We keep getting calls from small sites (farms, clinics, pumping stations) that own a standby generator and still send someone out in the rain to change over by hand. I want a wall-mounted automatic transfer switch panel: it watches the mains, starts the generator when the mains fails, moves the load across and moves it back later. The two sources must never be connected together, even if the controls misbehave. Supply is 400/230 V, 50 Hz, three phases and a switched neutral, 125 A continuous, behind the site's 125 A fuses with 10 kA available. Any source at 85% of its voltage or more must be able to carry the load. We expect to build about 1,000 a year.

It hangs indoors on M8 wall bolts, in up to 40 °C and dust and splashes, so IP54. Keep it within 450 mm wide, 700 mm high and 250 mm deep, and under 30 kg before the site cables go in, so two people can hang it. Site cables are 35 mm² flexible with ferrules and come in from below. The electrician drills for M40 and M20 glands on site. Earths arrive on M6 lugs. The generator gives us its 12 V starting battery, which sags badly while cranking, and wants a start contact plus a fused 230 V feed of 4 A for its heater and charger. Control gear should be ordinary EN 60715 rail stock that any wholesaler has.

The user must see which source is live and be able to choose one with the door shut. Only someone with a key gets inside, and then the door should swing at least 120° out of the way. We're a switchgear maker with our own sheet-metal shop. At this volume there will be no dedicated tooling for anything cabinet-sized.

**Design reasoning**

## What 125 A and "never both" ask for

Four poles must carry 125 A all day, and 10 kA behind 125 A fuses means a let-through peak of about 8 kA. The contacts must not blow open at that peak. The ban on joining the sources has to hold mechanically, because the controls may fail. When the mains dies, the load must come off it without needing power.

## Choosing how to change over

| Choice | Option | Verdict |
|---|---|---|
| Switching | Two contactors, spring-opened | Chosen: a dead source releases its own contactor |
| | Motor-driven changeover switch | Needs no holding power, but must be driven off the failed source; a dead motor leaves the load there |
| Placing | Contactors side by side | Chosen: plain side walls face each other, so a short interlock fits between |
| | One above the other | Each is 115 mm long between its cable faces, so two leave 170 of the 400 mm from the wiring duct to the floor: 57 mm for each of three cable bends. A 700 mm cabinet eases that, but the facing ends are full of terminals and the interlock must go round them |
| Moving contacts | Two bridges a pole | Chosen: half the current each, a quarter of the repulsion per tip |
| | One bridge a pole | At the same total spring force, about 27 N repels a tip held by 15 N |
| Cabinet | Folded and welded sheet | Chosen |
| | Moulded box | Needs a cabinet-sized mould, which the brief rules out |
| Keys | Twelve keys under one foil | Chosen: no key opening to seal |
| | Twelve sealed pushbuttons | Twelve more seals in the door |

## Filling a 400 x 600 x 200 mm cabinet

The contactors are 90 mm wide each. With the 172 mm terminal rail beside them they fill 352 mm of the 353 mm between the sealing lips. That sets the 400 mm width. Fuses and start relay sit on an upper rail, with a duct between. Below the contactors about 135 mm stays free for bending site cables.

The 2 mm mounting plate is 370 mm wide, more than the opening, so it goes in tilted. Three 9 mm wall holes lie in line with the door opening. A blank gland plate covers a 280 x 120 mm opening in the floor. It hangs on six M4 studs pressed into it, with their nuts inside the cabinet: screws from below would let anyone with a screwdriver past the locks. The studs' flush heads leave no holes in the plate, the gasket closes round each stud, and the nuts clamp onto bare seats in the floor that earth the plate.

## A contactor that closes and stays shut

Each coil pulls its armature 6 mm. The tips meet after 4 mm and the last 2 mm compress the contact springs.

- **Contact force:** a spring of 0.7 mm wire gives about 4.4 N/mm. Compressed 3.5 mm, it presses each bridge with 15.4 N, or 7.7 N a tip. I estimate 6.7 N of repulsion at 8 kA, shared evenly.
- **Copper:** 125 A / (2 x 5 x 5 mm) = 2.5 A/mm² in the bridges. The 12 x 5 mm fixed contact has 3.1 A/mm² across its M4 hole: 125 / (8 x 5).
- **Magnet:** 230 / (4.44 x 50 x 1,450 turns x 540 mm²) = 1.32 T in the 18 x 30 mm centre leg. Copper shading rings keep the pull from falling to zero twice a cycle.
- **Opening:** the return spring pushes with about 40 N open and 48 N shut. A 0.2 mm gap at the centre leg helps the armature let go.

Each pole breaks twice, each break under its own thermoset hood with three steel plates. Gas leaves behind the terminals, away from the operator.

The lugs are floating cages. They can clamp one 35 mm² ferrule behind the fixed contact and another conductor in front, so the voltage taps need no extra terminals.

## One loose pin between two carriers

A 10 mm steel pin lies between the contactors, where two closed carriers would leave only 7.4 mm. The first carrier to move pushes it aside with a 35° slope, under the other carrier. If both pull together, both jam after 2.4 mm, with 1.6 mm still open at each contact, not counting play and flexing. The slope works up to a friction of 0.52. Each coil is also wired through the other contactor's normally closed auxiliary contact.

## Door, seal and controller

The door closes a 5 mm foam bead to 3 mm on a raised lip. Two quarter-turn locks with ramped cams hold it shut. The hinge pins pull out once their clips are off, so the door can be removed.

The controller sits in a 222 x 162 mm cut-out, with display, ten lamps and twelve keys behind one embossed foil. Its foam gasket is squeezed from 3 to 2 mm.

## What the main pieces are made of

| Pieces | Material | Process | What it asks |
|---|---|---|---|
| Shell, roof, floor, door | DC01, 1.5 mm | laser, fold, weld, powder coat | one bend radius, corner reliefs |
| Mounting plate | DX51D, 2 mm | laser | flat |
| Hinge leaves | S355, 2 mm | laser, curl, bend, plate | constant thickness |
| Lock housings and inserts | zinc | die casting | draft, cored holes |
| Contactor bodies, carrier, bobbin | PBT-GF30 V0 | injection moulding | draft, few slides |
| Arc hoods | BMC | compression moulding | open along the grooves |
| Bridges, fixed contacts | copper ETP | blanking, silver plate | flat blanks |
| Tips | silver tin oxide | press, sinter, braze | flat pads |
| Lugs; their screws | sintered steel; 23MnB4 | sinter and tap; head and roll | one section; round blank |
| Core, armature | M400-50A | stamp, stack, grind | one outline each |
| Springs | spring steel | coiling | closed ends |
| Bezel, rear cover, keys | PC-ABS V0 | injection moulding | draft |
| Overlay | PET, 0.38 mm | warm embossing | shallow shapes |

Bought: rails, ducts, fuse holders for 10 x 38 links, start relay, terminals, auxiliary blocks, display and fasteners.

## Building it from the front

1. Weld the body, coat it, press in the studs.
2. Tilt in the plate with its rails; fit earth bar, gland plate, ducts and rail devices.
3. Build each contactor as a magnet half and a contact half and join them. Place the pin between the two contactors and screw the pair to the plate.
4. Build the door with locks and controller, then hang it.
5. Lay the control loom first, while the coil screws are in reach, then the power cables.

## Check against the brief

| Target | Verdict |
|---|---|
| 450 x 700 x 250 mm | Met: 400 x 603.5 x 210 mm over gland plate and bezel |
| Under 30 kg | Met: about 20 kg, plus a kilogram or two of internal wiring |
| Watch the mains, change over and back | Not shown: taps, start relay and coils are wired to the controller, but its circuit and software aren't in the model yet. They must be designed, then tested |
| Never both sources | Not shown yet: drawn without play, the carriers jam at 2.4 mm and contacts touch at 4 mm, but about 0.9 mm of sideways give in each carrier uses that up. Play in guides and screw holes, and flexing with both coils on, must be worked out before release and the jam tested |
| 125 A in 40 °C | To be tested: 60 W over 0.88 m², back included, at 4.5 W/m²K is 15 K of air rise |
| 10 kA behind 125 A fuses | Missed: with uneven sharing a bridge's tips can lift. To be tested once the contact springs press harder |
| Carry the load from 85% voltage | Missed: the magnet has no force to spare for the stronger contact springs. To be tested with those and a larger magnet |
| IP54 | To be tested |
| 35 mm² cables from below | Met: 9.5 mm rooms for 7.8 mm ferrules |
| M40 and M20 glands | Met: blank plate over a 280 x 120 mm opening; three M40 nuts of about 55 mm take 165 mm of its length |
| M6 earths, M8 wall bolts | Met: three free M6 studs, 9 mm holes |
| Start contact; 4 A feed | Met: relay; linked line-and-neutral holder with a 6 A link |
| Controls live through cranking | Not shown: the controller's circuit must be designed for it, then tested |
| EN 60715 gear | Met: two 35 x 7.5 mm rails |
| Use with door shut, key to open | Use not shown: display and keys are on the door, but need the controller's circuit and software. Key met: the gland plate's nuts can be reached only with the door open |
| Door 120° | Met: 138° now, and the stay must still let it past 120° |
| No cabinet-sized tooling | Met: the steelwork is cut and folded, the door's bead foamed in place |

Weak spots:

- **Contact repulsion:** 7.7 N against 6.7 N is a thin margin, and it relies on the two bridges sharing evenly. At 54% of the current in one, 6.7 x (54/50)² = 7.8 N already lifts its tips, and the arc could start a fire. The contact springs must press harder, by an amount to be worked out for uneven sharing.
- **Low voltage:** at 85% the hot magnet has an estimated 103 N at contact touch against about 98 N of springs. Below that it can hang half shut, so the controller must keep the coil off. Stronger contact springs use up the 5 N to spare, so the magnet must grow with them, at a cost in room and coil power.
- **Heat:** the held core may reach about 116 °C. That is with the present magnet, and must be worked out again for the larger one.
- **Door stop:** there is no stay, so the door stops on its hinge leaves. The leaves are sized for a 20 N push at the free edge. The 1.5 mm lip they sit on is still to be tested at that load, and a hard shove will bend both. The door seals on that lip, so it needs a stay that stops it past 120° but short of 138°. The stay's length and where its ends are anchored have to be worked out.

The model that follows still has the present contact springs and magnet, and no door stay. We can't release the panel for building until all three are put right, the controller's circuit and software are designed, and the locking pin is shown to keep the sources apart despite play and flexing.

design.py (build123d, millimetres) builds the pieces and their assembly, and ends with product, the parts list, where each made piece names the folder of its shop programs. Its other words: bodies: what moves as one, the first standing still; joins: how the copies of a body hold; joints: a tree, each at 0 in the pose drawn; after: joints that move first; holds_by: the pair that keeps a setting, or hand, or load; stops: copies that meet at the end of a range; followers: pushed along until they touch; springs: their two ends; order: each copy with the way it comes from, and how far; show: about six seconds of the product at work; stands: false if it is held, hung or bolted down; mounted: what a wall, door or bench holds; pushed: stays until it is moved on; yearly: how many are made in a year; spec: the ratings, loads, sizes and flows of such a product; turn: leaves its place by turning; aside: pushed off its place meanwhile; harnesses: wires and cables with their ends, holds and runs, cut to length. Part 1 of 3:

FILE: design.py
"""Wall-mounted automatic transfer switch panel: 400 V, 125 A, four poles."""

from math import asin, atan2, cos, degrees, hypot, radians, sin, sqrt, tan

from build123d import *

# Pieces are drawn as the fitter faces them: x to the right, y up, z out from the wall.

# Cabinet
WIDTH, HEIGHT, DEPTH = 400, 600, 200
SHEET = 1.5  # also the inside radius of its bends
BODY_DEPTH, RIM, END_RIM, LIP_Z = 178, 22, 19, 195.5  # the rim at the sides, and at roof and floor
DOOR_EDGE, CORNER_GAP, RELIEF = 18.5, 0.2, 0.7
DOOR_INSIDE = DEPTH - SHEET
LIP_X = WIDTH / 2 - RIM
BEAD_W, BEAD_H = 8, 5
WALL_HOLES = [(-170, 565), (170, 565), (0, 90)]  # for the site's M8 bolts with sealing washers, each in line with the door opening
GLAND_Z, GLAND_OPENING, GLAND_PLATE = 90, (280, 120, 14), (320, 158, 6)
GLAND_STUDS = [(x, y) for x in (-151, 0, 151) for y in (-70, 70)]  # their nuts' masked seats in the floor earth the plate
FOAM, FOAM_SQUEEZED = 3, 2
FLOOR_STUDS = [(172, 0, 143), (-172, 0, 143)]
STUD_FLANGE = 2
DOOR_STUD = (150, 75, DOOR_INSIDE - STUD_FLANGE)
SIGN_SIDE, SIGN_Y, SIGN_T, SIGN_RIVET_R = 100, 135, 1, 48

# Hinges and locks
PIN_D, PIN_PLAY, PIN_L, PIN_TAIL, PIN_BEND, PIN_BEND_R = 5, 0.3, 66, 10, 30, 7.5
PIN_GROOVE, PIN_GROOVE_W, PIN_GROOVE_Y = 4, 0.8, PIN_L - 7  # for an E-clip DIN 6799
LEAF_EYE = PIN_D + 0.1
LEAF_L, LEAF_T, KNUCKLE_L, KNUCKLE_T, HINGE_GAP = 32, 2, 25, 2.5, 0.5
HINGE_X, HINGE_Z = WIDTH / 2 - SHEET - KNUCKLE_T - (PIN_D + PIN_PLAY) / 2, 189.5
HINGE_YS = (510, 90)
LEAF_SCREW_Z, LEAF_SCREWS = 185.5, (-9, 9)
LOCK_X, LOCK_YS = -157, (532, 68)
LOCK_HEAD, LOCK_HEAD_H, LOCK_THREAD, LOCK_FLATS = 24, 4.5, 20, 18
LOCK_L, LOCK_SEAT, LOCK_THREAD_L, LOCK_SEAL, SQUARE = 23.4, -7, 18, 1, 7
CAM_Z, CAM_T, CAM_W, CAM_L, CAM_TIP, CAM_RAMP = BODY_DEPTH - SHEET - DEPTH, 3, 14, 23.5, 13, 10
O_RING, O_RING_SQUEEZED = 1.5, 1.2
COLLAR_D, COLLAR_Z, INSERT_BORE = 15.2, LOCK_SEAT + O_RING_SQUEEZED, 13

# Mounting plate and what it carries
PLATE, PLATE_NOTCH, PLATE_T, PLATE_Z = (370, 552), 25, 2, 16
PLATE_STUDS = [(x, y) for x in (-151, 151) for y in (33, 567)]
RAIL_W, RAIL_H, RAIL_PITCH = 35, 7.5, 25  # EN 60715 TH35-7.5
UPPER_RAIL, LOWER_RAIL = (13, 508, 325, 13), (-90, 192, 172, 7)  # x, y, length, slots
RAIL_SCREWS = [(x + s * (slots - 1) / 2 * RAIL_PITCH, y) for x, y, _, slots in (UPPER_RAIL, LOWER_RAIL) for s in (-1, 1)]
FUSE_W, RELAY_W, LOAD_W, CONTROL_W, TWIN_W, STOP_W = 17.5, 16, 17, 9, 8, 9
FUSE_XS = [5 + FUSE_W * (i + 0.5) for i in range(9)]
RELAY_X = FUSE_XS[0] - (FUSE_W + RELAY_W) / 2
LOAD_XS = [-97 + LOAD_W * (i + 0.5) for i in range(4)]
CONTROL_XS = [LOAD_XS[0] - LOAD_W / 2 - CONTROL_W * (5.5 - i) for i in range(6)]
TWIN_XS = [CONTROL_XS[0] - CONTROL_W / 2 - TWIN_W * (1.5 - i) for i in range(2)]
END_STOPS = [(RELAY_X - (RELAY_W + STOP_W) / 2, UPPER_RAIL), (FUSE_XS[-1] + (FUSE_W + STOP_W) / 2, UPPER_RAIL),
             (TWIN_XS[0] - (TWIN_W + STOP_W) / 2, LOWER_RAIL), (LOAD_XS[-1] + (LOAD_W + STOP_W) / 2, LOWER_RAIL)]
FUSE_MOUTH, RELAY_MOUTH, CONTROL_MOUTH, TWIN_MOUTHS = (40, 22), (40, 14), (18, 20), ((30, 14), (17, 40))  # wire entries: y, z
LOAD_MOUTH, TAP_MOUTH = (26, 24), (26, 37)
DUCT_W, DUCT_WALL, DUCT_PITCH = 40, 1.5, 12.5
MAIN_DUCT, SIDE_DUCT, DOOR_DUCT = (-6, 421, 340, 80), (-155, 334.5, 131, 80), (-25, 345, 230, 40)  # x, y, length, depth
DUCT_SCREWS = [(MAIN_DUCT[0] + s * (MAIN_DUCT[2] / 2 - 20), MAIN_DUCT[1]) for s in (-1, 1)]
DUCT_SCREWS += [(SIDE_DUCT[0], SIDE_DUCT[1] + s * (SIDE_DUCT[2] / 2 - 20)) for s in (-1, 1)]
CLIP_X, CLIP_FOOT, CONDUIT_D, CONDUIT_H, LOOM_D, LOOM_H = 101, 26, 21.8, 21, 13, 10.5
CONDUIT_AT, CONDUIT_TILT, LOOM_AT = (440, 70), 45, [(165, 88), (310, 36)]  # clips on the hinge side's wall: y, z
BAR_X, BAR_Y, BAR_W, BAR_L, BAR_T, BAR_PITCH = 174, 100, 20, 96, 4, 21.5  # about the stud in its corner
BAR_HOLES = [(0, -2 * BAR_PITCH), (0, -BAR_PITCH), (0, 0)]  # body, door, control terminal
BAR_HOLES += [(-i * BAR_PITCH, 0) for i in (1, 2, 3)]  # an arm with M6 studs for the earths of mains, generator and load
BAR_STUDS = [(BAR_X + x, BAR_Y + y) for x, y in BAR_HOLES]

# Contactor, drawn open
DRAFT = 0.5
UNIT_W, UNIT_L, FOOT_L, UNIT_Y = 90, 112, 133, 194
UNIT_XS = (41, 41 + UNIT_W)  # mains, generator
POLE_PITCH = 21.5
POLES = [POLE_PITCH * (i - 1.5) for i in range(4)]
CASE_WALL, BASE_FLOOR, BASE_H, FLANGE_T = 2.5, 2, 16, 3
FOOT_Y = 62
FOOT_SCREWS = [(x, y) for x in (-35, 35) for y in (-FOOT_Y, FOOT_Y)]
BASE_SCREWS = [(26, FOOT_Y), (-26, -FOOT_Y)]
CORE_W, STACK, CENTRE_LEG, OUTER_LEG, YOKE = 66, 30, 18, 9, 9
CORE_Z, POLE_Z, PAD_T = 4, 24, 2
STROKE, CONTACT_GAP = 6, 4
RING_T, RING_X, RING_EYE = 1.5, CORE_W / 2 - 2.5, 5.2
RING_SLOT, RING_BAR = (RING_T + 0.2, STACK), (RING_EYE + RING_T) / 2
RING_DEPTH, DOVETAIL, RING_STAKED = 2, 7, 1.1  # the ring's inner bar is upset into a dovetail
BOBBIN_Z, COIL_H, COIL_BUILD, CHEEK, CHEEK_T, TONGUE_W = CORE_Z + YOKE, 17, 10.5, (46, STACK + 28, 4), 1.5, 30
BOBBIN_TUBE, COIL_Z = (CENTRE_LEG + 4.4, STACK + 4.4, 1.5), BASE_H
COIL_AMPS = 0.16
TAG_XS, TAG_W, TAG_T, TAG_FROM, TAG_PEG_Y = (-7.5, 7.5), 10, 3, 40, 50
SPRING_Z = COIL_Z + COIL_H + CHEEK_T
CARRIER_W, CARRIER_L, CARRIER_Z = 82.6, STACK + 5, 54.5
SLOPE, SLOPE_ANGLE = 3, radians(35)  # to the stroke: it moves the locking pin up to a friction of 0.52
SLOPE_TOP = CARRIER_Z + SLOPE / tan(SLOPE_ANGLE)
ARMATURE_SEAT, ARMATURE_TOP, DECK_Z, HOUSING_H = (CARRIER_W - 8, STACK + 0.6), 63, 66, 108
CHAMBER_Z = DECK_Z + CASE_WALL
CHAMBER_W, STOP_Y, STOP_T = POLE_PITCH - 2, 33.4, 1.9  # a wall parts each chamber from its terminals and stops the cables
VENT, VENT_Z, SHAFT, SHAFT_Y = (18.4, 6), 49.5, (17.8, 3), 31.5
ROOM, CEILING_Z = (UNIT_W - 2 * CASE_WALL, UNIT_L - 2 * CASE_WALL, 1.5), VENT_Z - VENT[1] / 2 - 2
UPPER_ROOM = (ROOM[0], 2 * SHAFT_Y - SHAFT[1] - 2.6)  # between the vent shafts
STRAP_W, STRAP_T, STRAP_FROM, STRAP_TO, STRAP_SCREW_Y = 12, 5, 9, 55, 23.5
STRAP_TOP = CHAMBER_Z + STRAP_T
TIP_L, TIP_T, TIP_Y = 9, 1.5, 14
BRIDGE_L, BRIDGE_T, BRIDGE_SEAT, BRIDGE_H, BRIDGE_PITCH = 38, 5, 3, 8, 6.6
BRIDGE_XS = [x + s * BRIDGE_PITCH / 2 for x in POLES for s in (-1, 1)]
BRIDGE_Z = STRAP_TOP + 2 * TIP_T + CONTACT_GAP
TOWER, WINDOW_TOP, PEG_D = (17.4, 10), 100, 3
COUPLER_XS, COUPLER_TOP = (-16.5, -5.5, 5.5, 16.5), 121
RETURN_SPRING = dict(wire=2, outer=41, active_coils=2, free_length=48.5, fitted_length=ARMATURE_TOP - YOKE - SPRING_Z)
# Two bridges share each pole, with 7.7 N on each tip; the 8 kA peak that a 125 A fuse lets through repels a tip with 6.7 N.
CONTACT_SPRING = dict(wire=0.7, outer=5, active_coils=7, free_length=13, fitted_length=WINDOW_TOP - BRIDGE_Z - BRIDGE_H)
CHUTE, CHUTE_WALL, CHUTE_FROM, CHUTE_TO = (18.4, 25), 2.3, 8.8, 29
ARC_W, ARC_L, ARC_T, ARC_ZS = 15.2, 8.5, 1, (8.5, 11.5, 14.5)  # heights over the chamber's floor
LUG_W, LUG_L, LUG_Y, LUG_FLOOR, LUG_ROOF, WELL_Z = 17.6, 16, 44, 4, 8, 54.5
CABLE_ROOM, JAW_T, LUG_SCREW_L, LUG_KEY, LUG_SOCKET = 9.5, 2.5, 22, 4, 4.5
PIVOT_D, PIVOT_HOLE, PIVOT_CONE = 4, 4.2, 6.2
LUG_WINDOW = 2 * CABLE_ROOM + STRAP_T + JAW_T
FERRULE, TAP_FERRULE = 7.8, 2  # 35 and 1.5 mm2, as crimped
CLAMPED = [(FERRULE, FERRULE), (0, TAP_FERRULE), (0, FERRULE), (0, TAP_FERRULE)]  # behind and in front of each row of straps, before the site's cables go in
COVER, COVER_T, SHROUD_T = (88.4, 110.4), 3, 2
COVER_TOP = HOUSING_H + COVER_T
SKIRT_Y = COVER[1] / 2 + 0.2
SKIRT_HOLE = (CABLE_ROOM, CABLE_ROOM, 2)  # passes a 35 mm2 ferrule, but no finger
SKIRT_HOLES = [(x, z - COVER_TOP) for x in POLES for z in (CHAMBER_Z - FERRULE / 2, STRAP_TOP + FERRULE / 2)]
COVER_SCREWS = [(x, y) for y in (32.5, -32.5) for x in (-41.3, 41.3)]
AUX, AUX_H, AUX_MOUTH_Z, AUX_XS = (10.8, 44), 33, 22, COUPLER_XS[1:3]
ROLLER_D, ROLLER_L, ROLLER_TRAVEL = 10, 12, 1.7  # the locking pin; its travel ends on the open carrier's slope
ROLLER_Z = SLOPE_TOP - (ROLLER_D / 2 - ((UNIT_W - CARRIER_W) / 2 - ROLLER_TRAVEL) * cos(SLOPE_ANGLE)) / sin(SLOPE_ANGLE)
ROLLER_WINDOW, ROLLER_WINDOW_AT = (ROLLER_L + 0.4, ROLLER_D + 0.3), [(0, ROLLER_Z + 0.1)]

# Controller, about the middle of its bezel on the door's face
CONTROLLER_Y, BEZEL, BEZEL_H, BEZEL_WALL = 475, (250, 182, 4), 10, 2.5
FACE, OVERLAY_T, EMBOSS = (244, 176, 0.5), 0.38, 0.5  # the formed foil is trimmed square
FACE_Z = BEZEL_H - 1
FACE_BACK = FACE_Z - BEZEL_WALL
DISPLAY_AT, DISPLAY_WINDOW = (-24, 22), (73, 41, 1)
PANE, PANE_T = (80, 48, 2), 1
KEY_D, KEY_PITCH, SOURCE_KEY = 15, 21, (15.5, 14, 2.5)  # the flat tops of the embossed keys
MENU_KEYS = [(63 + i * KEY_PITCH, 25 + j * KEY_PITCH) for i, j in ((0, 1), (-1, 0), (0, 0), (1, 0), (-1, -1), (0, -1))]
MODE_KEYS = [(94, -25), (94, -25 - KEY_PITCH)]
SOURCE_KEYS = [(7, -35), (37, -35)]
LAMPS = [(-98, 37.5), (-98, 30)] + [(-91 + 21 * i, -23) for i in range(5)] + [(59.5, -23 - 12.5 * i) for i in range(3)]
TRANSFER_KEYS = [(LAMPS[i][0], -35) for i in (3, 5)]
ROUND_KEYS = MENU_KEYS + MODE_KEYS + TRANSFER_KEYS
BOARD, BOARD_T, BOARD_GAP = (212, 150, 2), 1.6, 6
BOARD_TOP = FACE_BACK - BOARD_GAP
KEY_T, KEY_TRAVEL, KEY_PIN, KEY_H = 1.2, 0.4, 3, FACE_Z + EMBOSS - BOARD_TOP - 5.2  # it ends 0.2 over the 5 mm switch
KEY_FLOOR = FACE_Z + EMBOSS - KEY_T - 2 * KEY_TRAVEL  # the switch ends the travel, well before the floor does
BOARD_SCREWS = [(-99, -36), (-99, 50), (63, 62), (63, -11), (22, -20), (80, -38), (-33, -70), (38, -70)]
BOARD_POSTS = [(97, 25), (29, 25), (97, -36), (-61, -30), (-28, -30)]  # back the board behind the keys
CUTOUT, CASE, CASE_RIM, CASE_Z = (222, 162, 2), (220, 160, 4), FACE_BACK - 0.3, -22
CASE_SCREWS = [(x, y) for y in (69, -69) for x in (-100, 100)]
PLUG_PITCH, PLUGS = 5.08, {"J1": (-66, -70, 9), "J2": (0, -70, 9), "J3": (67, -70, 7), "J6": (-72, 66, 3)}  # middle of the pins, ways
PLUG_WINDOW = (-7.5, 12.5)  # about the pins; a plug reaches 11.2 to its latch side
CLAMP_T, CLAMP_W, CLAMP_REACH = 2, 16, 15

PILOT_29, PILOT_42 = 2.4, 3.4  # for the two sizes of tapping screw
CLINCH_HOLE, WAVE_T, WASHER_T = 5.4, 0.5, 1.5  # M4 clinch nut, M4 and M6 spring washers
LIFT = FOAM_SQUEEZED + SHEET  # the gland plate is the lowest point
WALL = Pos(0, 0, LIFT) * Rot(90, 0, 0)


def drafted(sketch, plane, amount, angle, mode=Mode.ADD):
    """Extrudes a sketch from its plane, with draft on the sides."""
    bodies = extrude(sketch, amount, dir=plane.z_dir, mode=Mode.PRIVATE).solids()
    if angle:
        bodies = [body.draft(body.faces() - body.faces().filter_by(plane), plane, angle if amount > 0 else -angle) for body in bodies]
    add(bodies, mode=mode)


def pad(size, start, end, at=((0, 0),), draft=0, plane=Plane.XY, mode=Mode.ADD):
    """Extrudes a circle (d) or a rectangle (w, h[, r]) at each place; draft narrows it toward its end."""
    with BuildSketch(plane.offset(start)) as outline:
        with Locations(*at):
            if not isinstance(size, tuple):
                Circle(size / 2)
            elif len(size) == 2:
                Rectangle(*size)
            else:
                RectangleRounded(*size)
    drafted(outline.sketch, plane.offset(start), end - start, draft, mode)


def pocket(*sizes, **more):
    pad(*sizes, **more, mode=Mode.SUBTRACT)


def grown(size, by):
    """The same outline, larger all round."""
    if not isinstance(size, tuple):
        return size + 2 * by
    return (size[0] + 2 * by, size[1] + 2 * by, *[max(r + by, 0.5) for r in size[2:]])


def folded(plane, *corners, t=SHEET):
    """Section of a sheet that is bent at the corners of its middle line, with an inside radius of t."""
    with BuildSketch(plane) as section:
        with BuildLine():
            FilletPolyline(*corners, radius=1.5 * t)
        trace(line_width=t)
    return section.sketch


def rim_corners(wall, rim):
    """Middle line of the body's front: wall, front face, raised sealing lip."""
    side, lip, front = wall - SHEET / 2, wall - rim - SHEET / 2, BODY_DEPTH - SHEET / 2
    return [(side, front), (lip, front), (lip, LIP_Z)]


def both_sides(corners):
    return [(-x, z) for x, z in reversed(corners)] + corners


def pole_ends(y):
    return [(x, s * y) for s in (1, -1) for x in POLES]


# ---- Cabinet

def make_shell():
    """Back and both sides, with the gutter and sealing lip."""
    with BuildPart() as shell:
        extrude(folded(Plane.XZ, *both_sides([((WIDTH - SHEET) / 2, SHEET / 2)] + rim_corners(WIDTH / 2, RIM))), -HEIGHT)
        pocket((2 * (LIP_X + SHEET), 2 * END_RIM), BODY_DEPTH - SHEET, DEPTH, [(0, 0), (0, HEIGHT)])
        pocket(9, 0, SHEET, WALL_HOLES)
        pocket(6, 0, SHEET, PLATE_STUDS)
        pocket(4.5, -LIP_X, LIP_X, [(y + dy, LEAF_SCREW_Z) for y in HINGE_YS for dy in LEAF_SCREWS], plane=Plane.YZ)  # for hinges on either side
    return shell.part


def make_roof():
    with BuildPart() as roof:
        extrude(folded(Plane.YZ, (-SHEET / 2, SHEET), *rim_corners(0, END_RIM)), LIP_X + SHEET, both=True)
        pocket((4 * SHEET, 4 * SHEET), BODY_DEPTH - SHEET, DEPTH, [(s * (LIP_X + SHEET), -END_RIM - SHEET) for s in (-1, 1)])
        pad((WIDTH - 2 * SHEET, BODY_DEPTH - 3 * SHEET, SHEET), 0, SHEET, [(0, (BODY_DEPTH - SHEET) / 2)], plane=Plane.XZ)
        ear = RIM - 2 * SHEET - RELIEF  # closes the corner up to the shell's front
        pad((ear, 10, SHEET), 0, SHEET, both_sides([((WIDTH - ear) / 2 - SHEET, BODY_DEPTH - SHEET - 5)]), plane=Plane.XZ)
    return roof.part


def make_floor():
    with BuildPart() as floor:
        add(make_roof())
        pocket(GLAND_OPENING, 0, SHEET, [(0, GLAND_Z)], plane=Plane.XZ)
        pocket(4.5, 0, SHEET, [(x, GLAND_Z + z) for x, z in GLAND_STUDS], plane=Plane.XZ)
        pocket(6, 0, SHEET, [(x, z) for x, _, z in FLOOR_STUDS], plane=Plane.XZ)
    return floor.part


def make_gland_plate():
    with BuildPart() as plate:
        pad(GLAND_PLATE, 0, SHEET)
        pocket(4, 0, SHEET, GLAND_STUDS)
    return plate.part


def make_gland_gasket():
    with BuildPart() as gasket:
        pad(GLAND_PLATE, 0, FOAM)
        pocket(grown(GLAND_OPENING, -4), 0, FOAM)
        pocket(8, 0, FOAM, GLAND_STUDS)
    return gasket.part


def make_door():
    face, edge, bend = DEPTH - SHEET / 2, DEPTH - DOOR_EDGE, 2 * SHEET
    x, y = (WIDTH - SHEET) / 2, (HEIGHT - SHEET) / 2
    with BuildPart() as door:
        extrude(folded(Plane.XZ, *both_sides([(x, face), (x, edge)])), HEIGHT / 2 - bend, both=True)
        extrude(folded(Plane.YZ, *both_sides([(y, face), (y, edge)])), WIDTH / 2 - bend, both=True)
        pad((SHEET, HEIGHT - bend - 2 * CORNER_GAP), edge, DEPTH - bend, [(-x, 0), (x, 0)])
        pad((WIDTH, SHEET), edge, DEPTH - bend, [(0, -y), (0, y)])
        with BuildSketch(Plane(origin=(0, -HEIGHT / 2, DOOR_INSIDE))):
            with Locations([(LOCK_X, y) for y in LOCK_YS]):
                Circle(LOCK_THREAD / 2 + 0.15)
                with GridLocations(LOCK_FLATS + 5.3, 0, 2, 1):
                    Rectangle(5, LOCK_THREAD, mode=Mode.SUBTRACT)
            with Locations((0, CONTROLLER_Y)):
                RectangleRounded(*CUTOUT)
            with Locations((0, SIGN_Y)), PolarLocations(SIGN_RIVET_R, 3, 90):
                Circle(1.3)
        extrude(amount=SHEET, mode=Mode.SUBTRACT)
    return door.part


def make_door_gasket():
    lip = (2 * LIP_X - SHEET, HEIGHT - 2 * END_RIM - SHEET, 2)
    with BuildPart() as bead:
        pad(grown(lip, BEAD_W / 2), 0, -BEAD_H, draft=2)
        pocket(grown(lip, 0.2 - BEAD_W / 2), -BEAD_H, 0, draft=2)
        fillet(bead.edges().group_by(Axis.Z)[0], 2)
    return bead.part


def make_hinge_leaf():
    foot, front = LIP_X + LEAF_T / 2 - HINGE_X, (LEAF_EYE + LEAF_T) / 2
    with BuildPart() as leaf:
        extrude(folded(Plane.XZ, (foot, BODY_DEPTH + SHEET - HINGE_Z), (foot, front), (0, front), t=LEAF_T), LEAF_L / 2, both=True)
        with BuildSketch(Plane.XZ):
            Circle(LEAF_EYE / 2 + LEAF_T)
            Circle(LEAF_EYE / 2, mode=Mode.SUBTRACT)
            Rectangle(PIN_D, PIN_D, align=(Align.MAX, Align.MIN), mode=Mode.SUBTRACT)
        extrude(amount=LEAF_L / 2, both=True)
        pocket(CLINCH_HOLE, foot - LEAF_T, foot + LEAF_T, [(y, LEAF_SCREW_Z - HINGE_Z) for y in LEAF_SCREWS], plane=Plane.YZ)
    return leaf.part


def make_knuckle():
    eye = (PIN_D + PIN_PLAY) / 2
    with BuildPart() as knuckle:
        with BuildSketch(Plane.XZ):
            Circle(eye + KNUCKLE_T)
            Circle(eye, mode=Mode.SUBTRACT)
            Rectangle(2 * PIN_D, 2 * PIN_D, align=Align.MIN, mode=Mode.SUBTRACT)
            with Locations((eye, 0)):
                Rectangle(KNUCKLE_T, DEPTH - 2 * SHEET - HINGE_Z, align=Align.MIN)
        extrude(amount=KNUCKLE_L / 2, both=True)
    return knuckle.part


def make_hinge_pin():
    """Pulls out by its crank once the clip is off."""
    with BuildPart() as pin:
        with BuildLine():
            shank = Line((0, PIN_L), (0, 0))
            bend = JernArc(shank @ 1, shank % 1, PIN_BEND_R, PIN_BEND)
            Line(bend @ 1, bend @ 1 + (bend % 1) * PIN_TAIL)
        with BuildSketch(Plane.XZ.offset(-PIN_L)):
            Circle(PIN_D / 2)
        sweep()
        pocket(2 * PIN_D, -PIN_GROOVE_Y, -PIN_GROOVE_Y - PIN_GROOVE_W, plane=Plane.XZ)
        pad(PIN_GROOVE, -PIN_GROOVE_Y, -PIN_GROOVE_Y - PIN_GROOVE_W, plane=Plane.XZ)
    return pin.part


def make_lock_housing():
    with BuildPart() as housing:
        pad(LOCK_THREAD, LOCK_SEAL, -LOCK_THREAD_L)  # M20 x 1.5
        pad((LOCK_FLATS, LOCK_HEAD), LOCK_SEAL, -LOCK_THREAD_L, mode=Mode.INTERSECT)
        pad(LOCK_FLATS - 0.2, -LOCK_THREAD_L, CAM_Z - 2.5, draft=DRAFT)
        with BuildSketch(Plane.XY.offset(CAM_Z - CAM_T), mode=Mode.PRIVATE) as swing:  # the cam's quarter turn; what is left stops it
            Circle(CAM_W / 2 + 0.3)
            Polygon((0, 0), (0, CAM_W / 2), (-CAM_W, CAM_W / 2), (-CAM_W, -CAM_W), (CAM_W / 2, -CAM_W), (CAM_W / 2, 0), align=None)
        drafted(swing.sketch, Plane.XY.offset(CAM_Z), CAM_T - CAM_Z - LOCK_L, 1, Mode.SUBTRACT)
        pad(LOCK_HEAD, LOCK_SEAL, LOCK_HEAD_H, draft=3)
        fillet(housing.edges().sort_by(Axis.Z)[-1], 2)
        pocket(15.9, LOCK_HEAD_H, LOCK_SEAT, draft=1)
        pocket(12.25, LOCK_SEAT, -LOCK_L, draft=1)
    return housing.part


def make_lock_insert():
    end = CAM_Z - CAM_T + 0.2
    with BuildPart() as insert:
        pad(COLLAR_D, COLLAR_Z, COLLAR_Z + 3, draft=1)
        pad(12.1, COLLAR_Z, CAM_Z, draft=1)
        pad((SQUARE, SQUARE, 1), CAM_Z, end)
        pad(5, COLLAR_Z + 3, LOCK_HEAD_H - 0.5, draft=1)  # for a 5 mm double-bit key
        pad((11, 2), COLLAR_Z + 3, LOCK_HEAD_H - 1.5, draft=1, plane=Plane.XY.rotated((0, 0, 45)))
        pocket(3.1, end, COLLAR_Z, draft=1)
        pocket(3.3, end, end + INSERT_BORE)
        pocket(4, end, end + INSERT_BORE - 3)  # M4
    return insert.part


def make_cam():
    with BuildPart() as cam:
        with BuildSketch(Plane.XZ):  # the greased tip is bent back and draws the door onto its gasket
            with BuildLine():
                arm = Line((CAM_W / 2, CAM_T / 2), (-CAM_L, CAM_T / 2))
                knee = JernArc(arm @ 1, arm % 1, 1.5 * CAM_T, CAM_RAMP)
                Line(knee @ 1, knee @ 1 + (knee % 1) * CAM_TIP)
            trace(line_width=CAM_T)
        extrude(amount=CAM_W / 2, both=True)
        fillet(cam.edges().filter_by(Axis.Z).group_by(Axis.X)[-1], CAM_W / 2 - 0.2)
        pocket((SQUARE + 0.2, SQUARE + 0.2, 1), 0, CAM_T)
    return cam.part


def make_warning_sign():
    with BuildPart() as sign:
        with BuildSketch():
            RegularPolygon(SIGN_SIDE / sqrt(3), 3, rotation=90)
            fillet(vertices(), 1)
            with PolarLocations(SIGN_RIVET_R, 3, 90):
                Circle(1.3, mode=Mode.SUBTRACT)
        extrude(amount=SIGN_T)
    return sign.part


def make_mounting_plate():
    with BuildPart() as plate:
        with BuildSketch(), Locations((0, HEIGHT / 2)):
            Rectangle(*PLATE)
            with GridLocations(*PLATE, 2, 2):
                Rectangle(2 * PLATE_NOTCH, 2 * PLATE_NOTCH, mode=Mode.SUBTRACT)
            fillet(vertices(), 4)
        extrude(amount=PLATE_T)
        pocket(8, 0, PLATE_T, PLATE_STUDS)
        pocket(6, 0, PLATE_T, BAR_STUDS)
        pocket(22, 0, PLATE_T, WALL_HOLES[2:])  # passes the lower wall bolt and its socket
        pocket(5, 0, PLATE_T, [(-169, 505)])
        pocket(PILOT_42, 0, PLATE_T, RAIL_SCREWS + DUCT_SCREWS)
        pocket(CLINCH_HOLE, 0, PLATE_T, [(x + dx, UNIT_Y + dy) for x in UNIT_XS for dx, dy in FOOT_SCREWS])
    return plate.part


def make_earth_bar():
    with BuildPart() as bar:
        with BuildSketch():
            with Locations((BAR_W / 2, BAR_W / 2)):
                Rectangle(BAR_W, BAR_L, align=Align.MAX)
                Rectangle(BAR_W + 3 * BAR_PITCH, BAR_W, align=Align.MAX)
            fillet(vertices(), 2)
        extrude(amount=BAR_T)
        pocket(6.6, 0, BAR_T, BAR_HOLES)
        pocket(5, 0, BAR_T, [(0, BAR_W / 2 - BAR_L + 8)])
    return bar.part


# ---- Contactor

def make_contactor_base():
    core = (CORE_W + 0.6, STACK + 0.6)
    with BuildPart() as base:
        pad((UNIT_W, FOOT_L, 2), BASE_H, 0, draft=DRAFT)
        pocket(grown((UNIT_W, FOOT_L, 4), -CASE_WALL), BASE_H, BASE_FLOOR, draft=DRAFT)
        pad(grown(core, 2), BASE_FLOOR, BOBBIN_Z, draft=DRAFT)
        pocket(core, BOBBIN_Z, BASE_FLOOR, draft=DRAFT)
        pad(8, BASE_FLOOR, BASE_H, FOOT_SCREWS, DRAFT)
        pad(6.6, BASE_FLOOR, BASE_H, BASE_SCREWS, DRAFT)
        pocket(4.8, BASE_H, 0, FOOT_SCREWS, DRAFT)
        pocket(PILOT_29 + 0.1, BASE_H, BASE_FLOOR + 2, BASE_SCREWS, DRAFT)
        pocket((TONGUE_W + 0.8, 10), BASE_H, BOBBIN_Z, [(0, -FOOT_L / 2), (0, FOOT_L / 2)], 3)
    return base.part


def make_core_pad():
    with BuildPart() as cushion:
        pad((CORE_W - 2, STACK - 1, 1), 0, PAD_T)
    return cushion.part


def e_core(height):
    """Outline of one lamination, its back on y = 0."""
    window = (CORE_W - CENTRE_LEG) / 2 - OUTER_LEG
    with BuildSketch() as sheet:
        Rectangle(CORE_W, height, align=(Align.CENTER, Align.MIN))
        with Locations((0, YOKE)), GridLocations(CENTRE_LEG + window, 0, 2, 1):
            Rectangle(window, height, align=(Align.CENTER, Align.MIN), mode=Mode.SUBTRACT)
    return sheet.sketch


def make_core():
    """The fixed half of the magnet, slotted for the shading rings."""
    slot = RING_X - RING_BAR
    with BuildPart() as core:
        with BuildSketch(Plane.XZ), Locations((0, CORE_Z)):
            add(e_core(POLE_Z - CORE_Z))
        extrude(amount=STACK / 2, both=True)
        pocket(RING_SLOT, POLE_Z, POLE_Z - RING_DEPTH, [(-slot, 0), (slot, 0)], -DOVETAIL)
        pocket((CENTRE_LEG, STACK), POLE_Z - 0.2, POLE_Z)  # residual gap: only the outer legs meet, so the armature lets go
    return core.part


def make_shading_ring(staked=True):
    eye, bar = (RING_EYE, STACK + 2, 0.8), [(-RING_BAR, 0)]
    with BuildPart() as ring:
        pad(grown(eye, RING_T), 0, RING_T)
        pocket(eye, 0, RING_T)
        if staked:
            pad(RING_SLOT, RING_DEPTH, 0, bar, -DOVETAIL)
            pocket(grown(RING_SLOT, 0.15), RING_STAKED, RING_DEPTH, bar)
    return ring.part


def make_armature():
    with BuildPart() as armature:
        with BuildSketch(Plane.XZ), Locations((0, ARMATURE_TOP)):
            add(e_core(ARMATURE_TOP - POLE_Z - STROKE), rotation=180)
            with Locations((0, -YOKE / 2)):
                Circle(1.6, mode=Mode.SUBTRACT)
        extrude(amount=STACK / 2, both=True)
    return armature.part


def make_bobbin():
    """Holds the core down; two ribs of the housing bear on its tongues."""
    with BuildPart() as bobbin:
        pad((TONGUE_W, FOOT_L), BOBBIN_Z, BASE_H)
        pad((TONGUE_W, 14), BOBBIN_Z, BASE_H + 12, [(0, FOOT_Y + 2)], 1)  # keeps fingers off the tags
        pad(CHEEK, BOBBIN_Z, COIL_Z)
        pad(BOBBIN_TUBE, COIL_Z, SPRING_Z)
        pad(CHEEK, SPRING_Z - CHEEK_T, SPRING_Z)
        pocket((CENTRE_LEG + 1.9, STACK + 1.9), BOBBIN_Z, SPRING_Z, draft=DRAFT)
        pocket((TAG_W + 0.4, 20), BASE_H, BASE_H + 12, [(x, FOOT_Y) for x in TAG_XS], -DRAFT)
        pad(3, BASE_H, BASE_H + TAG_T, [(x, TAG_PEG_Y) for x in TAG_XS])  # the housing's wall keeps the tags on these pegs
        pocket(3.4, BOBBIN_Z, BASE_H, [(x, FOOT_Y) for x in TAG_XS])
    return bobbin.part


def make_coil():
    with BuildPart() as coil:
        pad(grown(BOBBIN_TUBE, COIL_BUILD), 0, COIL_H)
        pocket(BOBBIN_TUBE, 0, COIL_H)
    return coil.part


def make_coil_tag():
    length = FOOT_L / 2 - TAG_FROM
    with BuildPart() as tag:
        pad((TAG_W, length, 1), 0, TAG_T, [(0, TAG_FROM + length / 2)])
        pocket(3.3, 0, TAG_T, [(0, TAG_PEG_Y)])
        pocket(3, 0, TAG_T, [(0, FOOT_Y)])  # M3
    return tag.part


def make_carrier():
    """Cross bar on the armature: a window for each bridge, and couplers for the auxiliary blocks."""
    half, tower_top = CARRIER_W / 2, WINDOW_TOP + 3
    with BuildPart() as carrier:
        with BuildSketch(Plane.XZ, mode=Mode.PRIVATE) as bar:  # the sloping ends work the locking pin
            Polygon(*both_sides([(half - SLOPE, CARRIER_Z), (half, SLOPE_TOP), (half, DECK_Z)]), align=None)
        drafted(bar.sketch, Plane.XZ, CARRIER_L / 2, DRAFT)
        pad((TOWER[0], tower_top - ARMATURE_TOP), 0, TOWER[1] / 2, [(x, (tower_top + ARMATURE_TOP) / 2) for x in POLES], DRAFT, Plane.XZ)
        pad((4, COUPLER_TOP - WINDOW_TOP), 0, 3, [(x, (COUPLER_TOP + WINDOW_TOP) / 2) for x in COUPLER_XS], plane=Plane.XZ)
        pad((4.8, 2), 0, 3, [(x, COUPLER_TOP - 1) for x in COUPLER_XS], plane=Plane.XZ)
        for width, xs, low, high in ((STRAP_W, POLES, DECK_Z, BRIDGE_Z), (BRIDGE_T + 0.4, BRIDGE_XS, BRIDGE_Z + BRIDGE_SEAT - 0.04, WINDOW_TOP + 0.04)):
            pocket((width, high - low), TOWER[1] / 2, 0, [(x, (low + high) / 2) for x in xs], DRAFT, Plane.XZ)
        pocket(3.2, 0, CARRIER_L, [(0, ARMATURE_TOP - YOKE / 2)], plane=Plane.XZ)
        mirror(about=Plane.XZ)
        pad(PEG_D, WINDOW_TOP + 1, WINDOW_TOP - 1.5, [(x, 0) for x in BRIDGE_XS], 10)
        pocket(ARMATURE_SEAT, CARRIER_Z, ARMATURE_TOP, draft=DRAFT)
    return carrier.part


def end_openings(side, mode=Mode.SUBTRACT):
    """In one end of the housing: the vents, the cable mouths, and the windows that carry the straps' ends."""
    passage = STRAP_T + TIP_T + 0.2
    for size, z, reach, draft in ((VENT, VENT_Z, SHAFT_Y - SHAFT[1] / 2, DRAFT),
                                  ((CABLE_ROOM + 0.2, 2 * CABLE_ROOM + STRAP_T), CHAMBER_Z + STRAP_T / 2, LUG_Y + LUG_L / 2, DRAFT),
                                  ((STRAP_W + 0.2, passage), CHAMBER_Z + passage / 2, LUG_Y + LUG_L / 2, 0)):
        pad(size, -side * UNIT_L / 2, -side * reach, [(x, z) for x in POLES], draft, Plane.XZ, mode)


def make_contactor_housing():
    """The magnet's room under a deck, four arc chambers over it. Each break vents by a duct of its own, behind its terminal."""
    middles, vent_top = [(x, 0) for x in POLES], VENT_Z + VENT[1] / 2
    with BuildPart() as housing:
        pad((UNIT_W, UNIT_L), BASE_H, HOUSING_H, draft=DRAFT)
        pad((26, FOOT_L, 2), BASE_H, BASE_H + FLANGE_T, [(-31, 0), (31, 0)], DRAFT)
        pocket(ROOM, BASE_H, CEILING_Z, draft=DRAFT)
        pocket(UPPER_ROOM, BASE_H, DECK_Z, draft=DRAFT)
        pad((CASE_WALL, (UNIT_L - CHEEK[1]) / 2 - 2), CEILING_Z, BASE_H, [(0, s * (UNIT_L + CHEEK[1]) / 4) for s in (-1, 1)], DRAFT)
        pocket((TAG_W + 0.6, 8), BASE_H, BASE_H + TAG_T + 0.1, [(x, UNIT_L / 2) for x in TAG_XS], 3)
        pocket((CHAMBER_W, 2 * STOP_Y), HOUSING_H, CHAMBER_Z, middles, DRAFT)
        pocket((CHAMBER_W, LUG_L + 1.4), HOUSING_H, WELL_Z, pole_ends(LUG_Y), DRAFT)
        pocket(SHAFT, CHAMBER_Z, vent_top - 1, pole_ends(SHAFT_Y), DRAFT)
        pad((4 * POLE_PITCH, 3), CHAMBER_Z, CHAMBER_Z + CHUTE[1], [(0, s * (CHUTE_FROM - 1.7)) for s in (-1, 1)], DRAFT)  # ribs between tower and chutes
        pocket((STRAP_W + 1.1, BRIDGE_L + 1.2), CHAMBER_Z + CHUTE[1], DECK_Z, middles, DRAFT)  # the carrier comes through with its bridges
        pocket(grown(TOWER, 0.3), DECK_Z, CHAMBER_Z, middles)
        pocket((STRAP_W + 0.2, 2 * STOP_T), CHAMBER_Z, HOUSING_H, pole_ends(STOP_Y + STOP_T / 2), -DRAFT)
        pad(6, vent_top - 1, HOUSING_H, COVER_SCREWS, DRAFT)
        pocket(PILOT_29 + 0.1, HOUSING_H, HOUSING_H - 14, COVER_SCREWS, DRAFT)
        pocket(4.4, DECK_Z, CHAMBER_Z, pole_ends(STRAP_SCREW_Y))
        end_openings(1)
        end_openings(-1)
        pocket(4.6, BASE_H, BASE_H + FLANGE_T, FOOT_SCREWS)
        pocket(3.2, BASE_H, BASE_H + FLANGE_T, BASE_SCREWS)
        pocket(ROLLER_WINDOW, -UNIT_W, UNIT_W, ROLLER_WINDOW_AT, plane=Plane.YZ)
    return housing.part


def make_fixed_contact():
    with BuildPart() as strap:
        pad((STRAP_W, STRAP_TO - STRAP_FROM, 1), 0, STRAP_T, [(0, (STRAP_FROM + STRAP_TO) / 2)])
        pocket(4, 0, STRAP_T, [(0, STRAP_SCREW_Y)])  # M4
    return strap.part


def make_bridge():
    """Stands on edge astride its seat in the tower, with a notch for its spring."""
    seat, end, notch = TOWER[1] / 2 + 0.3, BRIDGE_L / 2, CONTACT_SPRING["outer"] / 2 + 0.4
    with BuildPart() as bridge:
        with BuildSketch():
            Polygon(*both_sides([(seat, BRIDGE_SEAT), (seat, 0), (end, 0), (end, 5), (seat + 2, BRIDGE_H + 1.5), (notch, BRIDGE_H + 1.5), (notch, BRIDGE_H)]), align=None)
            fillet(vertices(), 0.5)
        extrude(amount=BRIDGE_T)
    return bridge.part


def make_contact_tip(width):
    with BuildPart() as tip:
        pad((width, TIP_L, 1), 0, TIP_T)
    return tip.part


def make_arc_plate():
    """Its notch draws the arc off the bridge's end."""
    with BuildPart() as plate:
        with BuildSketch():
            Polygon(*both_sides([(1, 4), (5, 0), (ARC_W / 2, 0), (ARC_W / 2, ARC_L)]), align=None)
            fillet(vertices(), 0.5)
        extrude(amount=ARC_T)
    return plate.part


def make_arc_chute():
    """A hood of arc-resistant thermoset over one break; its grooves hold the plates across the arc."""
    with BuildPart() as chute:
        pad(CHUTE, -CHUTE_TO, -CHUTE_FROM, [(0, CHUTE[1] / 2)], DRAFT, Plane.XZ)
        pocket(grown((CHUTE[0], 2 * CHUTE[1]), -CHUTE_WALL), -CHUTE_TO, -CHUTE_FROM, draft=DRAFT, plane=Plane.XZ)
        pocket((ARC_W + 0.4, ARC_T + 0.3), -CHUTE_TO, ARC_L - CHUTE_TO, [(0, z) for z in ARC_ZS], DRAFT, Plane.XZ)
    return chute.part


def make_lug():
    """Floating double cage: its floor draws one conductor against the strap's back as the pressure plate clamps another on the front."""
    with BuildPart() as lug:
        with BuildSketch(Plane.XZ):
            with Locations((0, -LUG_FLOOR)):
                RectangleRounded(LUG_W, LUG_FLOOR + LUG_WINDOW + LUG_ROOF, 1, align=(Align.CENTER, Align.MIN))
            RectangleRounded(STRAP_W + 0.8, LUG_WINDOW, 0.4, align=(Align.CENTER, Align.MIN), mode=Mode.SUBTRACT)
        extrude(amount=LUG_L / 2, both=True)
        pocket(8, LUG_WINDOW, LUG_WINDOW + LUG_ROOF)  # M8
    return lug.part


def make_pressure_plate():
    with BuildPart() as plate:
        pad((STRAP_W, LUG_L, 1.5), 0, JAW_T)
        with Locations((0, 0, JAW_T)):
            CounterSinkHole(PIVOT_HOLE / 2, PIVOT_CONE / 2, counter_sink_angle=90)
    return plate.part


def make_lug_screw():
    """M8 socket screw; its pivot is spread in the pressure plate, which lifts with it but doesn't turn."""
    pivot = PIVOT_D / 2
    with BuildPart() as screw:
        with BuildSketch(Plane.XZ):
            Polygon((0, 0.2 - JAW_T), (pivot + 0.85, 0.2 - JAW_T), (pivot, 1.05 - JAW_T), (pivot, 0), (4, 0), (4, LUG_SCREW_L), (0, LUG_SCREW_L), align=None)
        revolve()
        with BuildSketch(Plane.XY.offset(LUG_SCREW_L)):
            RegularPolygon(LUG_KEY / 2, 6, major_radius=False)
        extrude(amount=-LUG_SOCKET, mode=Mode.SUBTRACT)
    return screw.part


def make_contactor_cover():
    with BuildPart() as cover:
        pad(COVER, 0, COVER_T, draft=1)
        pocket((20, 14, 1), COVER_T, COVER_T - 0.8, [(-24, -16), (-22, 14), (22, 14)])
        pad((20, 7, 0.5), COVER_T - 0.8, COVER_T + 1, [(-24, -19.5)])  # marker seat
        pad((STRAP_W + 0.6, STOP_T), 0, STRAP_TOP + 0.1 - HOUSING_H, pole_ends(STOP_Y + STOP_T / 2), DRAFT)  # close the walls over the straps
        pad((2.4, 5), 0, STRAP_TOP + 0.1 - HOUSING_H, pole_ends(CHUTE_TO + 2.5), DRAFT)  # keep the arc plates in their grooves
        pad((2, 8), 0, CHAMBER_Z + CHUTE[1] + 0.1 - HOUSING_H, pole_ends(CHUTE_TO - 3), DRAFT)  # keep the chutes down
        lips = [(i * POLE_PITCH + s * 1.9, 0) for i in (-1, 0, 1) for s in (-1, 1)]
        pad((1.4, 2 * STOP_Y - 0.6), 0, -4, lips, DRAFT)  # lap over the walls between the poles
        pocket(9, 0, COVER_T, pole_ends(LUG_Y))
        pocket(3.2, 0, COVER_T, COVER_SCREWS)
        pocket((5.2, 6.5), 0, COVER_T, [(x, 0) for x in COUPLER_XS])
        pocket((6.2, 3), 0, COVER_T, [(x, s * (AUX[1] / 2 - 1.45)) for x in AUX_XS for s in (-1, 1)])
    return cover.part


def make_shroud():
    """Closes a row of terminals in front and at the end, but for a hole for each key and cable."""
    with BuildPart() as shroud:
        pad((COVER[0], 32), SHROUD_T, 0, [(0, SKIRT_Y + SHROUD_T - 16)])
        pad((COVER[0], SHROUD_T), 0, WELL_Z - COVER_TOP, [(0, SKIRT_Y + SHROUD_T / 2)], DRAFT)
        pad((2.2, 4), 0, WELL_Z - COVER_TOP, [(i * POLE_PITCH, SKIRT_Y + SHROUD_T + 0.5) for i in (-1, 0, 1)], DRAFT)
        pocket(SKIRT_HOLE, -SKIRT_Y, -SKIRT_Y - SHROUD_T, SKIRT_HOLES, plane=Plane.XZ)
        pocket((15, 28, 7), SHROUD_T, SHROUD_T - 0.5, [(x, LUG_Y + 7) for x in POLES])
        pocket(5.5, 0, SHROUD_T, [(x, LUG_Y) for x in POLES])
        pocket(3.2, 0, SHROUD_T, COVER_SCREWS[:2])
    return shroud.part


def make_spring(wire, outer, fitted_length, **_):
    return make_ring(outer, outer - 2 * wire, fitted_length)


# ---- Controller

def make_bezel():
    with BuildPart() as bezel:
        pad(BEZEL, FOAM_SQUEEZED, BEZEL_H, draft=1)
        fillet(bezel.edges().group_by(Axis.Z)[-1], 1)
        pocket(grown(FACE, 0.3), BEZEL_H, FACE_Z)
        pocket(grown(BEZEL, -BEZEL_WALL), FOAM_SQUEEZED, FACE_BACK, draft=1)
        pad(6, FACE_BACK, BOARD_TOP, BOARD_SCREWS, DRAFT)
        pocket(PILOT_29, BOARD_TOP, FACE_Z, BOARD_SCREWS, DRAFT)
        pad(8.8, FACE_BACK, CASE_Z + 2, CASE_SCREWS, DRAFT)
        pocket(PILOT_42 + 0.1, CASE_Z + 2, FACE_BACK, CASE_SCREWS, DRAFT)
        pocket(grown(DISPLAY_WINDOW, 0.5), FACE_BACK, FACE_Z, [DISPLAY_AT])
        pocket(grown(PANE, 0.2), FACE_Z - PANE_T, FACE_Z, [DISPLAY_AT])
        pocket((3.4, 3.4, 0.5), FACE_BACK, FACE_Z, LAMPS)
        pocket(grown(KEY_D, 0.3), FACE_Z, KEY_FLOOR, ROUND_KEYS, 1)
        pocket(grown(SOURCE_KEY, 0.3), FACE_Z, KEY_FLOOR, SOURCE_KEYS, 1)
        pocket(KEY_PIN + 0.4, FACE_BACK, KEY_FLOOR, ROUND_KEYS + SOURCE_KEYS)
    return bezel.part


def make_pane():
    with BuildPart() as pane:
        pad(PANE, 0, PANE_T)
    return pane.part


def make_overlay():
    """One unbroken foil that seals the whole face; it is self-adhesive but for its embossed keys and its windows."""
    with BuildPart() as overlay:
        pad(FACE, 0, OVERLAY_T)
        for key, places in ((KEY_D, ROUND_KEYS), (SOURCE_KEY, SOURCE_KEYS)):
            pad(grown(key, EMBOSS), OVERLAY_T, OVERLAY_T + EMBOSS, places, 45)
            pocket(grown(key, EMBOSS), 0, EMBOSS, places, 45)
    return overlay.part


def make_key(top):
    """Lies in its well under an emboss and carries the finger's push to the switch, which springs it back."""
    with BuildPart() as key:
        pad(grown(top, -0.25), -KEY_T, 0, draft=1)
        pad(KEY_PIN, -KEY_T, -KEY_H, draft=1)
    return key.part


def make_board():
    with BuildPart() as board:
        pad(BOARD, 0, BOARD_T)
        pocket((24, 24, 4), 0, BOARD_T, [(i * BOARD[0] / 2, j * BOARD[1] / 2) for i in (-1, 1) for j in (-1, 1)])
        pocket(3.2, 0, BOARD_T, BOARD_SCREWS)
    return board.part


def make_rear_cover():
    with BuildPart() as case:
        pad(CASE, CASE_RIM, CASE_Z, draft=1)
        fillet(case.edges().group_by(Axis.Z)[0], 1)
        pocket(grown(CASE, -2), CASE_RIM, CASE_Z + 2, draft=1)
        pad(3.6, CASE_Z + 2, BOARD_TOP - BOARD_T, BOARD_POSTS, DRAFT)
        pocket(4.6, CASE_Z, CASE_Z + 2, CASE_SCREWS)
        low, high = PLUG_WINDOW
        for x, y, ways in PLUGS.values():
            pocket((ways * PLUG_PITCH + 5, high - low, 1), CASE_Z, CASE_Z + 2, [(x, y + (low + high) / 2 * (1 if y < 0 else -1))])
    return case.part


def make_bezel_gasket():
    with BuildPart() as gasket:
        pad(grown(BEZEL, -0.2), 0, FOAM)
        pocket(grown(BEZEL, -7), 0, FOAM)
    return gasket.part


def make_clamp():
    """Bears on the door from inside and draws the bezel onto its gasket."""
    with BuildPart() as clamp:
        corners = (-7, -CLAMP_T / 2), (CLAMP_REACH, -CLAMP_T / 2), (CLAMP_REACH, -CASE_Z - SHEET)
        extrude(folded(Plane.YZ, *corners, t=CLAMP_T), CLAMP_W / 2, both=True)
        pocket(4.6, -CLAMP_T, 0)
    return clamp.part


# ---- Bought parts

def make_display():
    with BuildPart() as display:
        pad((80, 54), 0, BOARD_GAP - 0.3)
    return display.part


def make_rail(length, slots):
    with BuildPart() as rail:
        with BuildSketch(Plane.YZ):
            Polygon(*both_sides([(13.5, 0), (13.5, RAIL_H - 1), (RAIL_W / 2, RAIL_H - 1), (RAIL_W / 2, RAIL_H), (12.5, RAIL_H), (12.5, 1)]), align=None)
        extrude(amount=length / 2, both=True)
        with BuildSketch(), GridLocations(RAIL_PITCH, 0, slots, 1):
            SlotOverall(15, 5.3)
        extrude(amount=1, mode=Mode.SUBTRACT)
    return rail.part


def make_duct(length, depth):
    side, top = DUCT_W / 2, depth - DUCT_WALL
    with BuildPart() as duct:
        with BuildSketch(Plane.YZ):
            wall = [(side, 0), (side, top - 6), (side - 2.3, top - 6), (side - 2.3, top - 3), (side - 1.5, top - 3), (side - 1.5, top),
                    (side - 3.5, top), (side - 3.5, top - 7), (side - DUCT_WALL, top - 9), (side - DUCT_WALL, DUCT_WALL)]
            Polygon(*both_sides(wall), align=None)
        extrude(amount=length / 2, both=True)
        with BuildSketch(Plane.XY.offset(8)), GridLocations(DUCT_PITCH, 0, int(length / DUCT_PITCH), 1):
            Rectangle(7, DUCT_W)
        extrude(amount=depth, mode=Mode.SUBTRACT)
        pocket(4.6, 0, DUCT_WALL, [(20 - length / 2, 0), (length / 2 - 20, 0)])
    return duct.part


def make_duct_lid(length, depth):
    side, top = DUCT_W / 2, depth - DUCT_WALL
    with BuildPart() as lid:
        with BuildSketch(Plane.YZ):
            Polygon(*both_sides([(side - 1.5, top), (side - 1.5, top - 3), (side - 2.3, top - 3), (side - 1.3, top - 5.5), (side, top - 5.5), (side, depth)]), align=None)
        extrude(amount=length / 2, both=True)
    return lid.part


def make_cable_clip(bore, height):
    with BuildPart() as clip:
        pad((18, CLIP_FOOT + 18, 2), STUD_FLANGE, STUD_FLANGE + 3, [(0, -CLIP_FOOT / 2)])
        pocket(6.4, 0, height, [(0, -CLIP_FOOT)])
        pad((10, 8), 0, height)
        pad(bore + 4, -5, 5, [(0, height)], plane=Plane.YZ)
        pocket(bore, -9, 9, [(0, height)], plane=Plane.YZ)
    return clip.part

def make_blanking_plug():
    with BuildPart() as plug:
        with BuildSketch(Plane.XZ):
            Polygon((0, 1.5), (2.5, 1.5), (4, 0.6), (4, 0), (2.25, 0), (2.25, -SHEET), (2.55, -SHEET), (1.9, -4), (1.4, -4), (1.4, 0), (0, 0), align=None)
        revolve()
    return plug.part


def make_e_clip():
    with BuildPart() as clip:
        add(make_ring(9, PIN_GROOVE, 0.7))
        pocket((5, 3.3), 0, 0.7, [(2.5, 0)])
    return clip.part


def make_rail_device(width, tiers, screws, mouths, bore):
    """A modular device: tiers (height, depth), terminal screws (y, z), wire mouths (y, z) and an EN 60715 foot."""
    with BuildPart() as device:
        for height, depth in tiers:
            pad((width, height, 0.6), -4, depth)
        with BuildSketch(Plane.YZ):
            lip = RAIL_W / 2 + 0.1
            Polygon(*both_sides([(lip, -4), (lip - 1.2, -2.2), (lip - 1.2, -1.15), (lip, -1.15), (lip, 0)]), align=None)
        extrude(amount=width, both=True, mode=Mode.SUBTRACT)
        for y, z in screws:
            pocket(min(bore, 7), z, z - 4, [(0, y), (0, -y)])
        for y, z in mouths:
            for s in (-1, 1):
                pocket(bore, s * y, s * (y - 3), [(0, z)], plane=Plane.XZ)
    return device.part


def make_fuse_holder():
    with BuildPart() as holder:
        add(make_rail_device(FUSE_W, [(80, 42), (45, 58)], [(32, 42)], [FUSE_MOUTH], 8))
        pocket((14, 18), 58, 57, [(0, -4)])  # grip of the tilting fuse carrier
        pad((14, 2), 58, 60, [(0, 7)])
    return holder.part


def make_heater_fuse_holder():
    """Line and neutral in one unit, with a common carrier."""
    with BuildPart() as holder:
        with GridLocations(FUSE_W, 0, 2, 1):
            add(make_fuse_holder())
        pad((FUSE_W, 2), 58, 60, [(0, 7)])
    return holder.part


def make_start_relay():
    return make_rail_device(RELAY_W, [(80, 28), (56, 40), (30, 58)], [(34, 28), (22, 40)], [RELAY_MOUTH], 12)


def make_load_terminal():
    with BuildPart() as terminal:
        add(make_rail_device(LOAD_W, [(52, 49)], [(14, 49)], [LOAD_MOUTH], 13))
        pocket(5, -TAP_MOUTH[0], 3 - TAP_MOUTH[0], [(0, TAP_MOUTH[1])], plane=Plane.XZ)  # the pick-off clamp and its screw
        pocket(4, 49, 45, [(0, TAP_MOUTH[0] - 4)])
        pocket((LOAD_W, 7), 49, 43)
    return terminal.part


def make_control_terminal():
    with BuildPart() as terminal:
        add(make_rail_device(CONTROL_W, [(36, 39)], [(10, 39)], [CONTROL_MOUTH], 6))
        pocket((5, 6), 39, 34)
    return terminal.part


def make_twin_terminal():
    return make_rail_device(TWIN_W, [(60, 28), (34, 54)], [(24, 28), (10, 54)], TWIN_MOUTHS, 5)


def make_end_stop():
    return make_rail_device(STOP_W, [(44, 28)], [(14, 28)], [], 5)


def make_aux_block():
    end = AUX[1] / 2
    with BuildPart() as block:
        pad((*AUX, 0.6), 0, AUX_H)
        with BuildSketch(Plane.YZ):  # catches that snap into the cover
            Polygon((end - 1.2, 0), (end - 1.2, -5), (end - 0.3, -5), (end + 0.55, -COVER_T), (end, -COVER_T), (end, 0), align=None)
            mirror(about=Plane.YZ)
        extrude(amount=3, both=True)
        pocket((AUX[0], 1), 0, 12, [(0, end - 1.7), (0, 1.7 - end)])
        pocket((8.4, 7), 0, 14)
        pocket((4.4, 4.4), 0, AUX_H)
        pocket(6, AUX_H, AUX_H - 4, [(0, 12), (0, -12)])
        for s in (-1, 1):
            pocket(5, s * end, s * (end - 3), [(0, AUX_MOUTH_Z)], plane=Plane.XZ)
    return block.part


def make_aux_plunger():
    head = COUPLER_TOP - COVER_TOP
    with BuildPart() as plunger:
        with BuildSketch(Plane.XZ):  # claw round the carrier's coupler
            Polygon(*both_sides([(2.45, head), (2.45, head - 2), (2.05, head - 2), (2.5, head - 3.2), (3.3, head - 3.2), (3.3, head + 2)]), align=None)
        extrude(amount=3, both=True)
        pad((4, 4), head + 2, AUX_H + 2)
    return plunger.part


def make_ring(outer, bore, height):
    with BuildPart() as ring:
        pad(outer, 0, height)
        pocket(bore, 0, height)
    return ring.part


def make_rod(d, length):
    with BuildPart() as rod:
        pad(d, 0, length)
    return rod.part


def make_weld_stud():
    with BuildPart() as stud:
        pad(14, -STUD_FLANGE, 0)
        pad(6, 0, 12)
    return stud.part


def make_clinch_nut():
    with BuildPart() as nut:
        pad(7.9, 0, 2)
        pad(CLINCH_HOLE, 0, -0.9)
        pocket(4, -0.9, 2)
    return nut.part
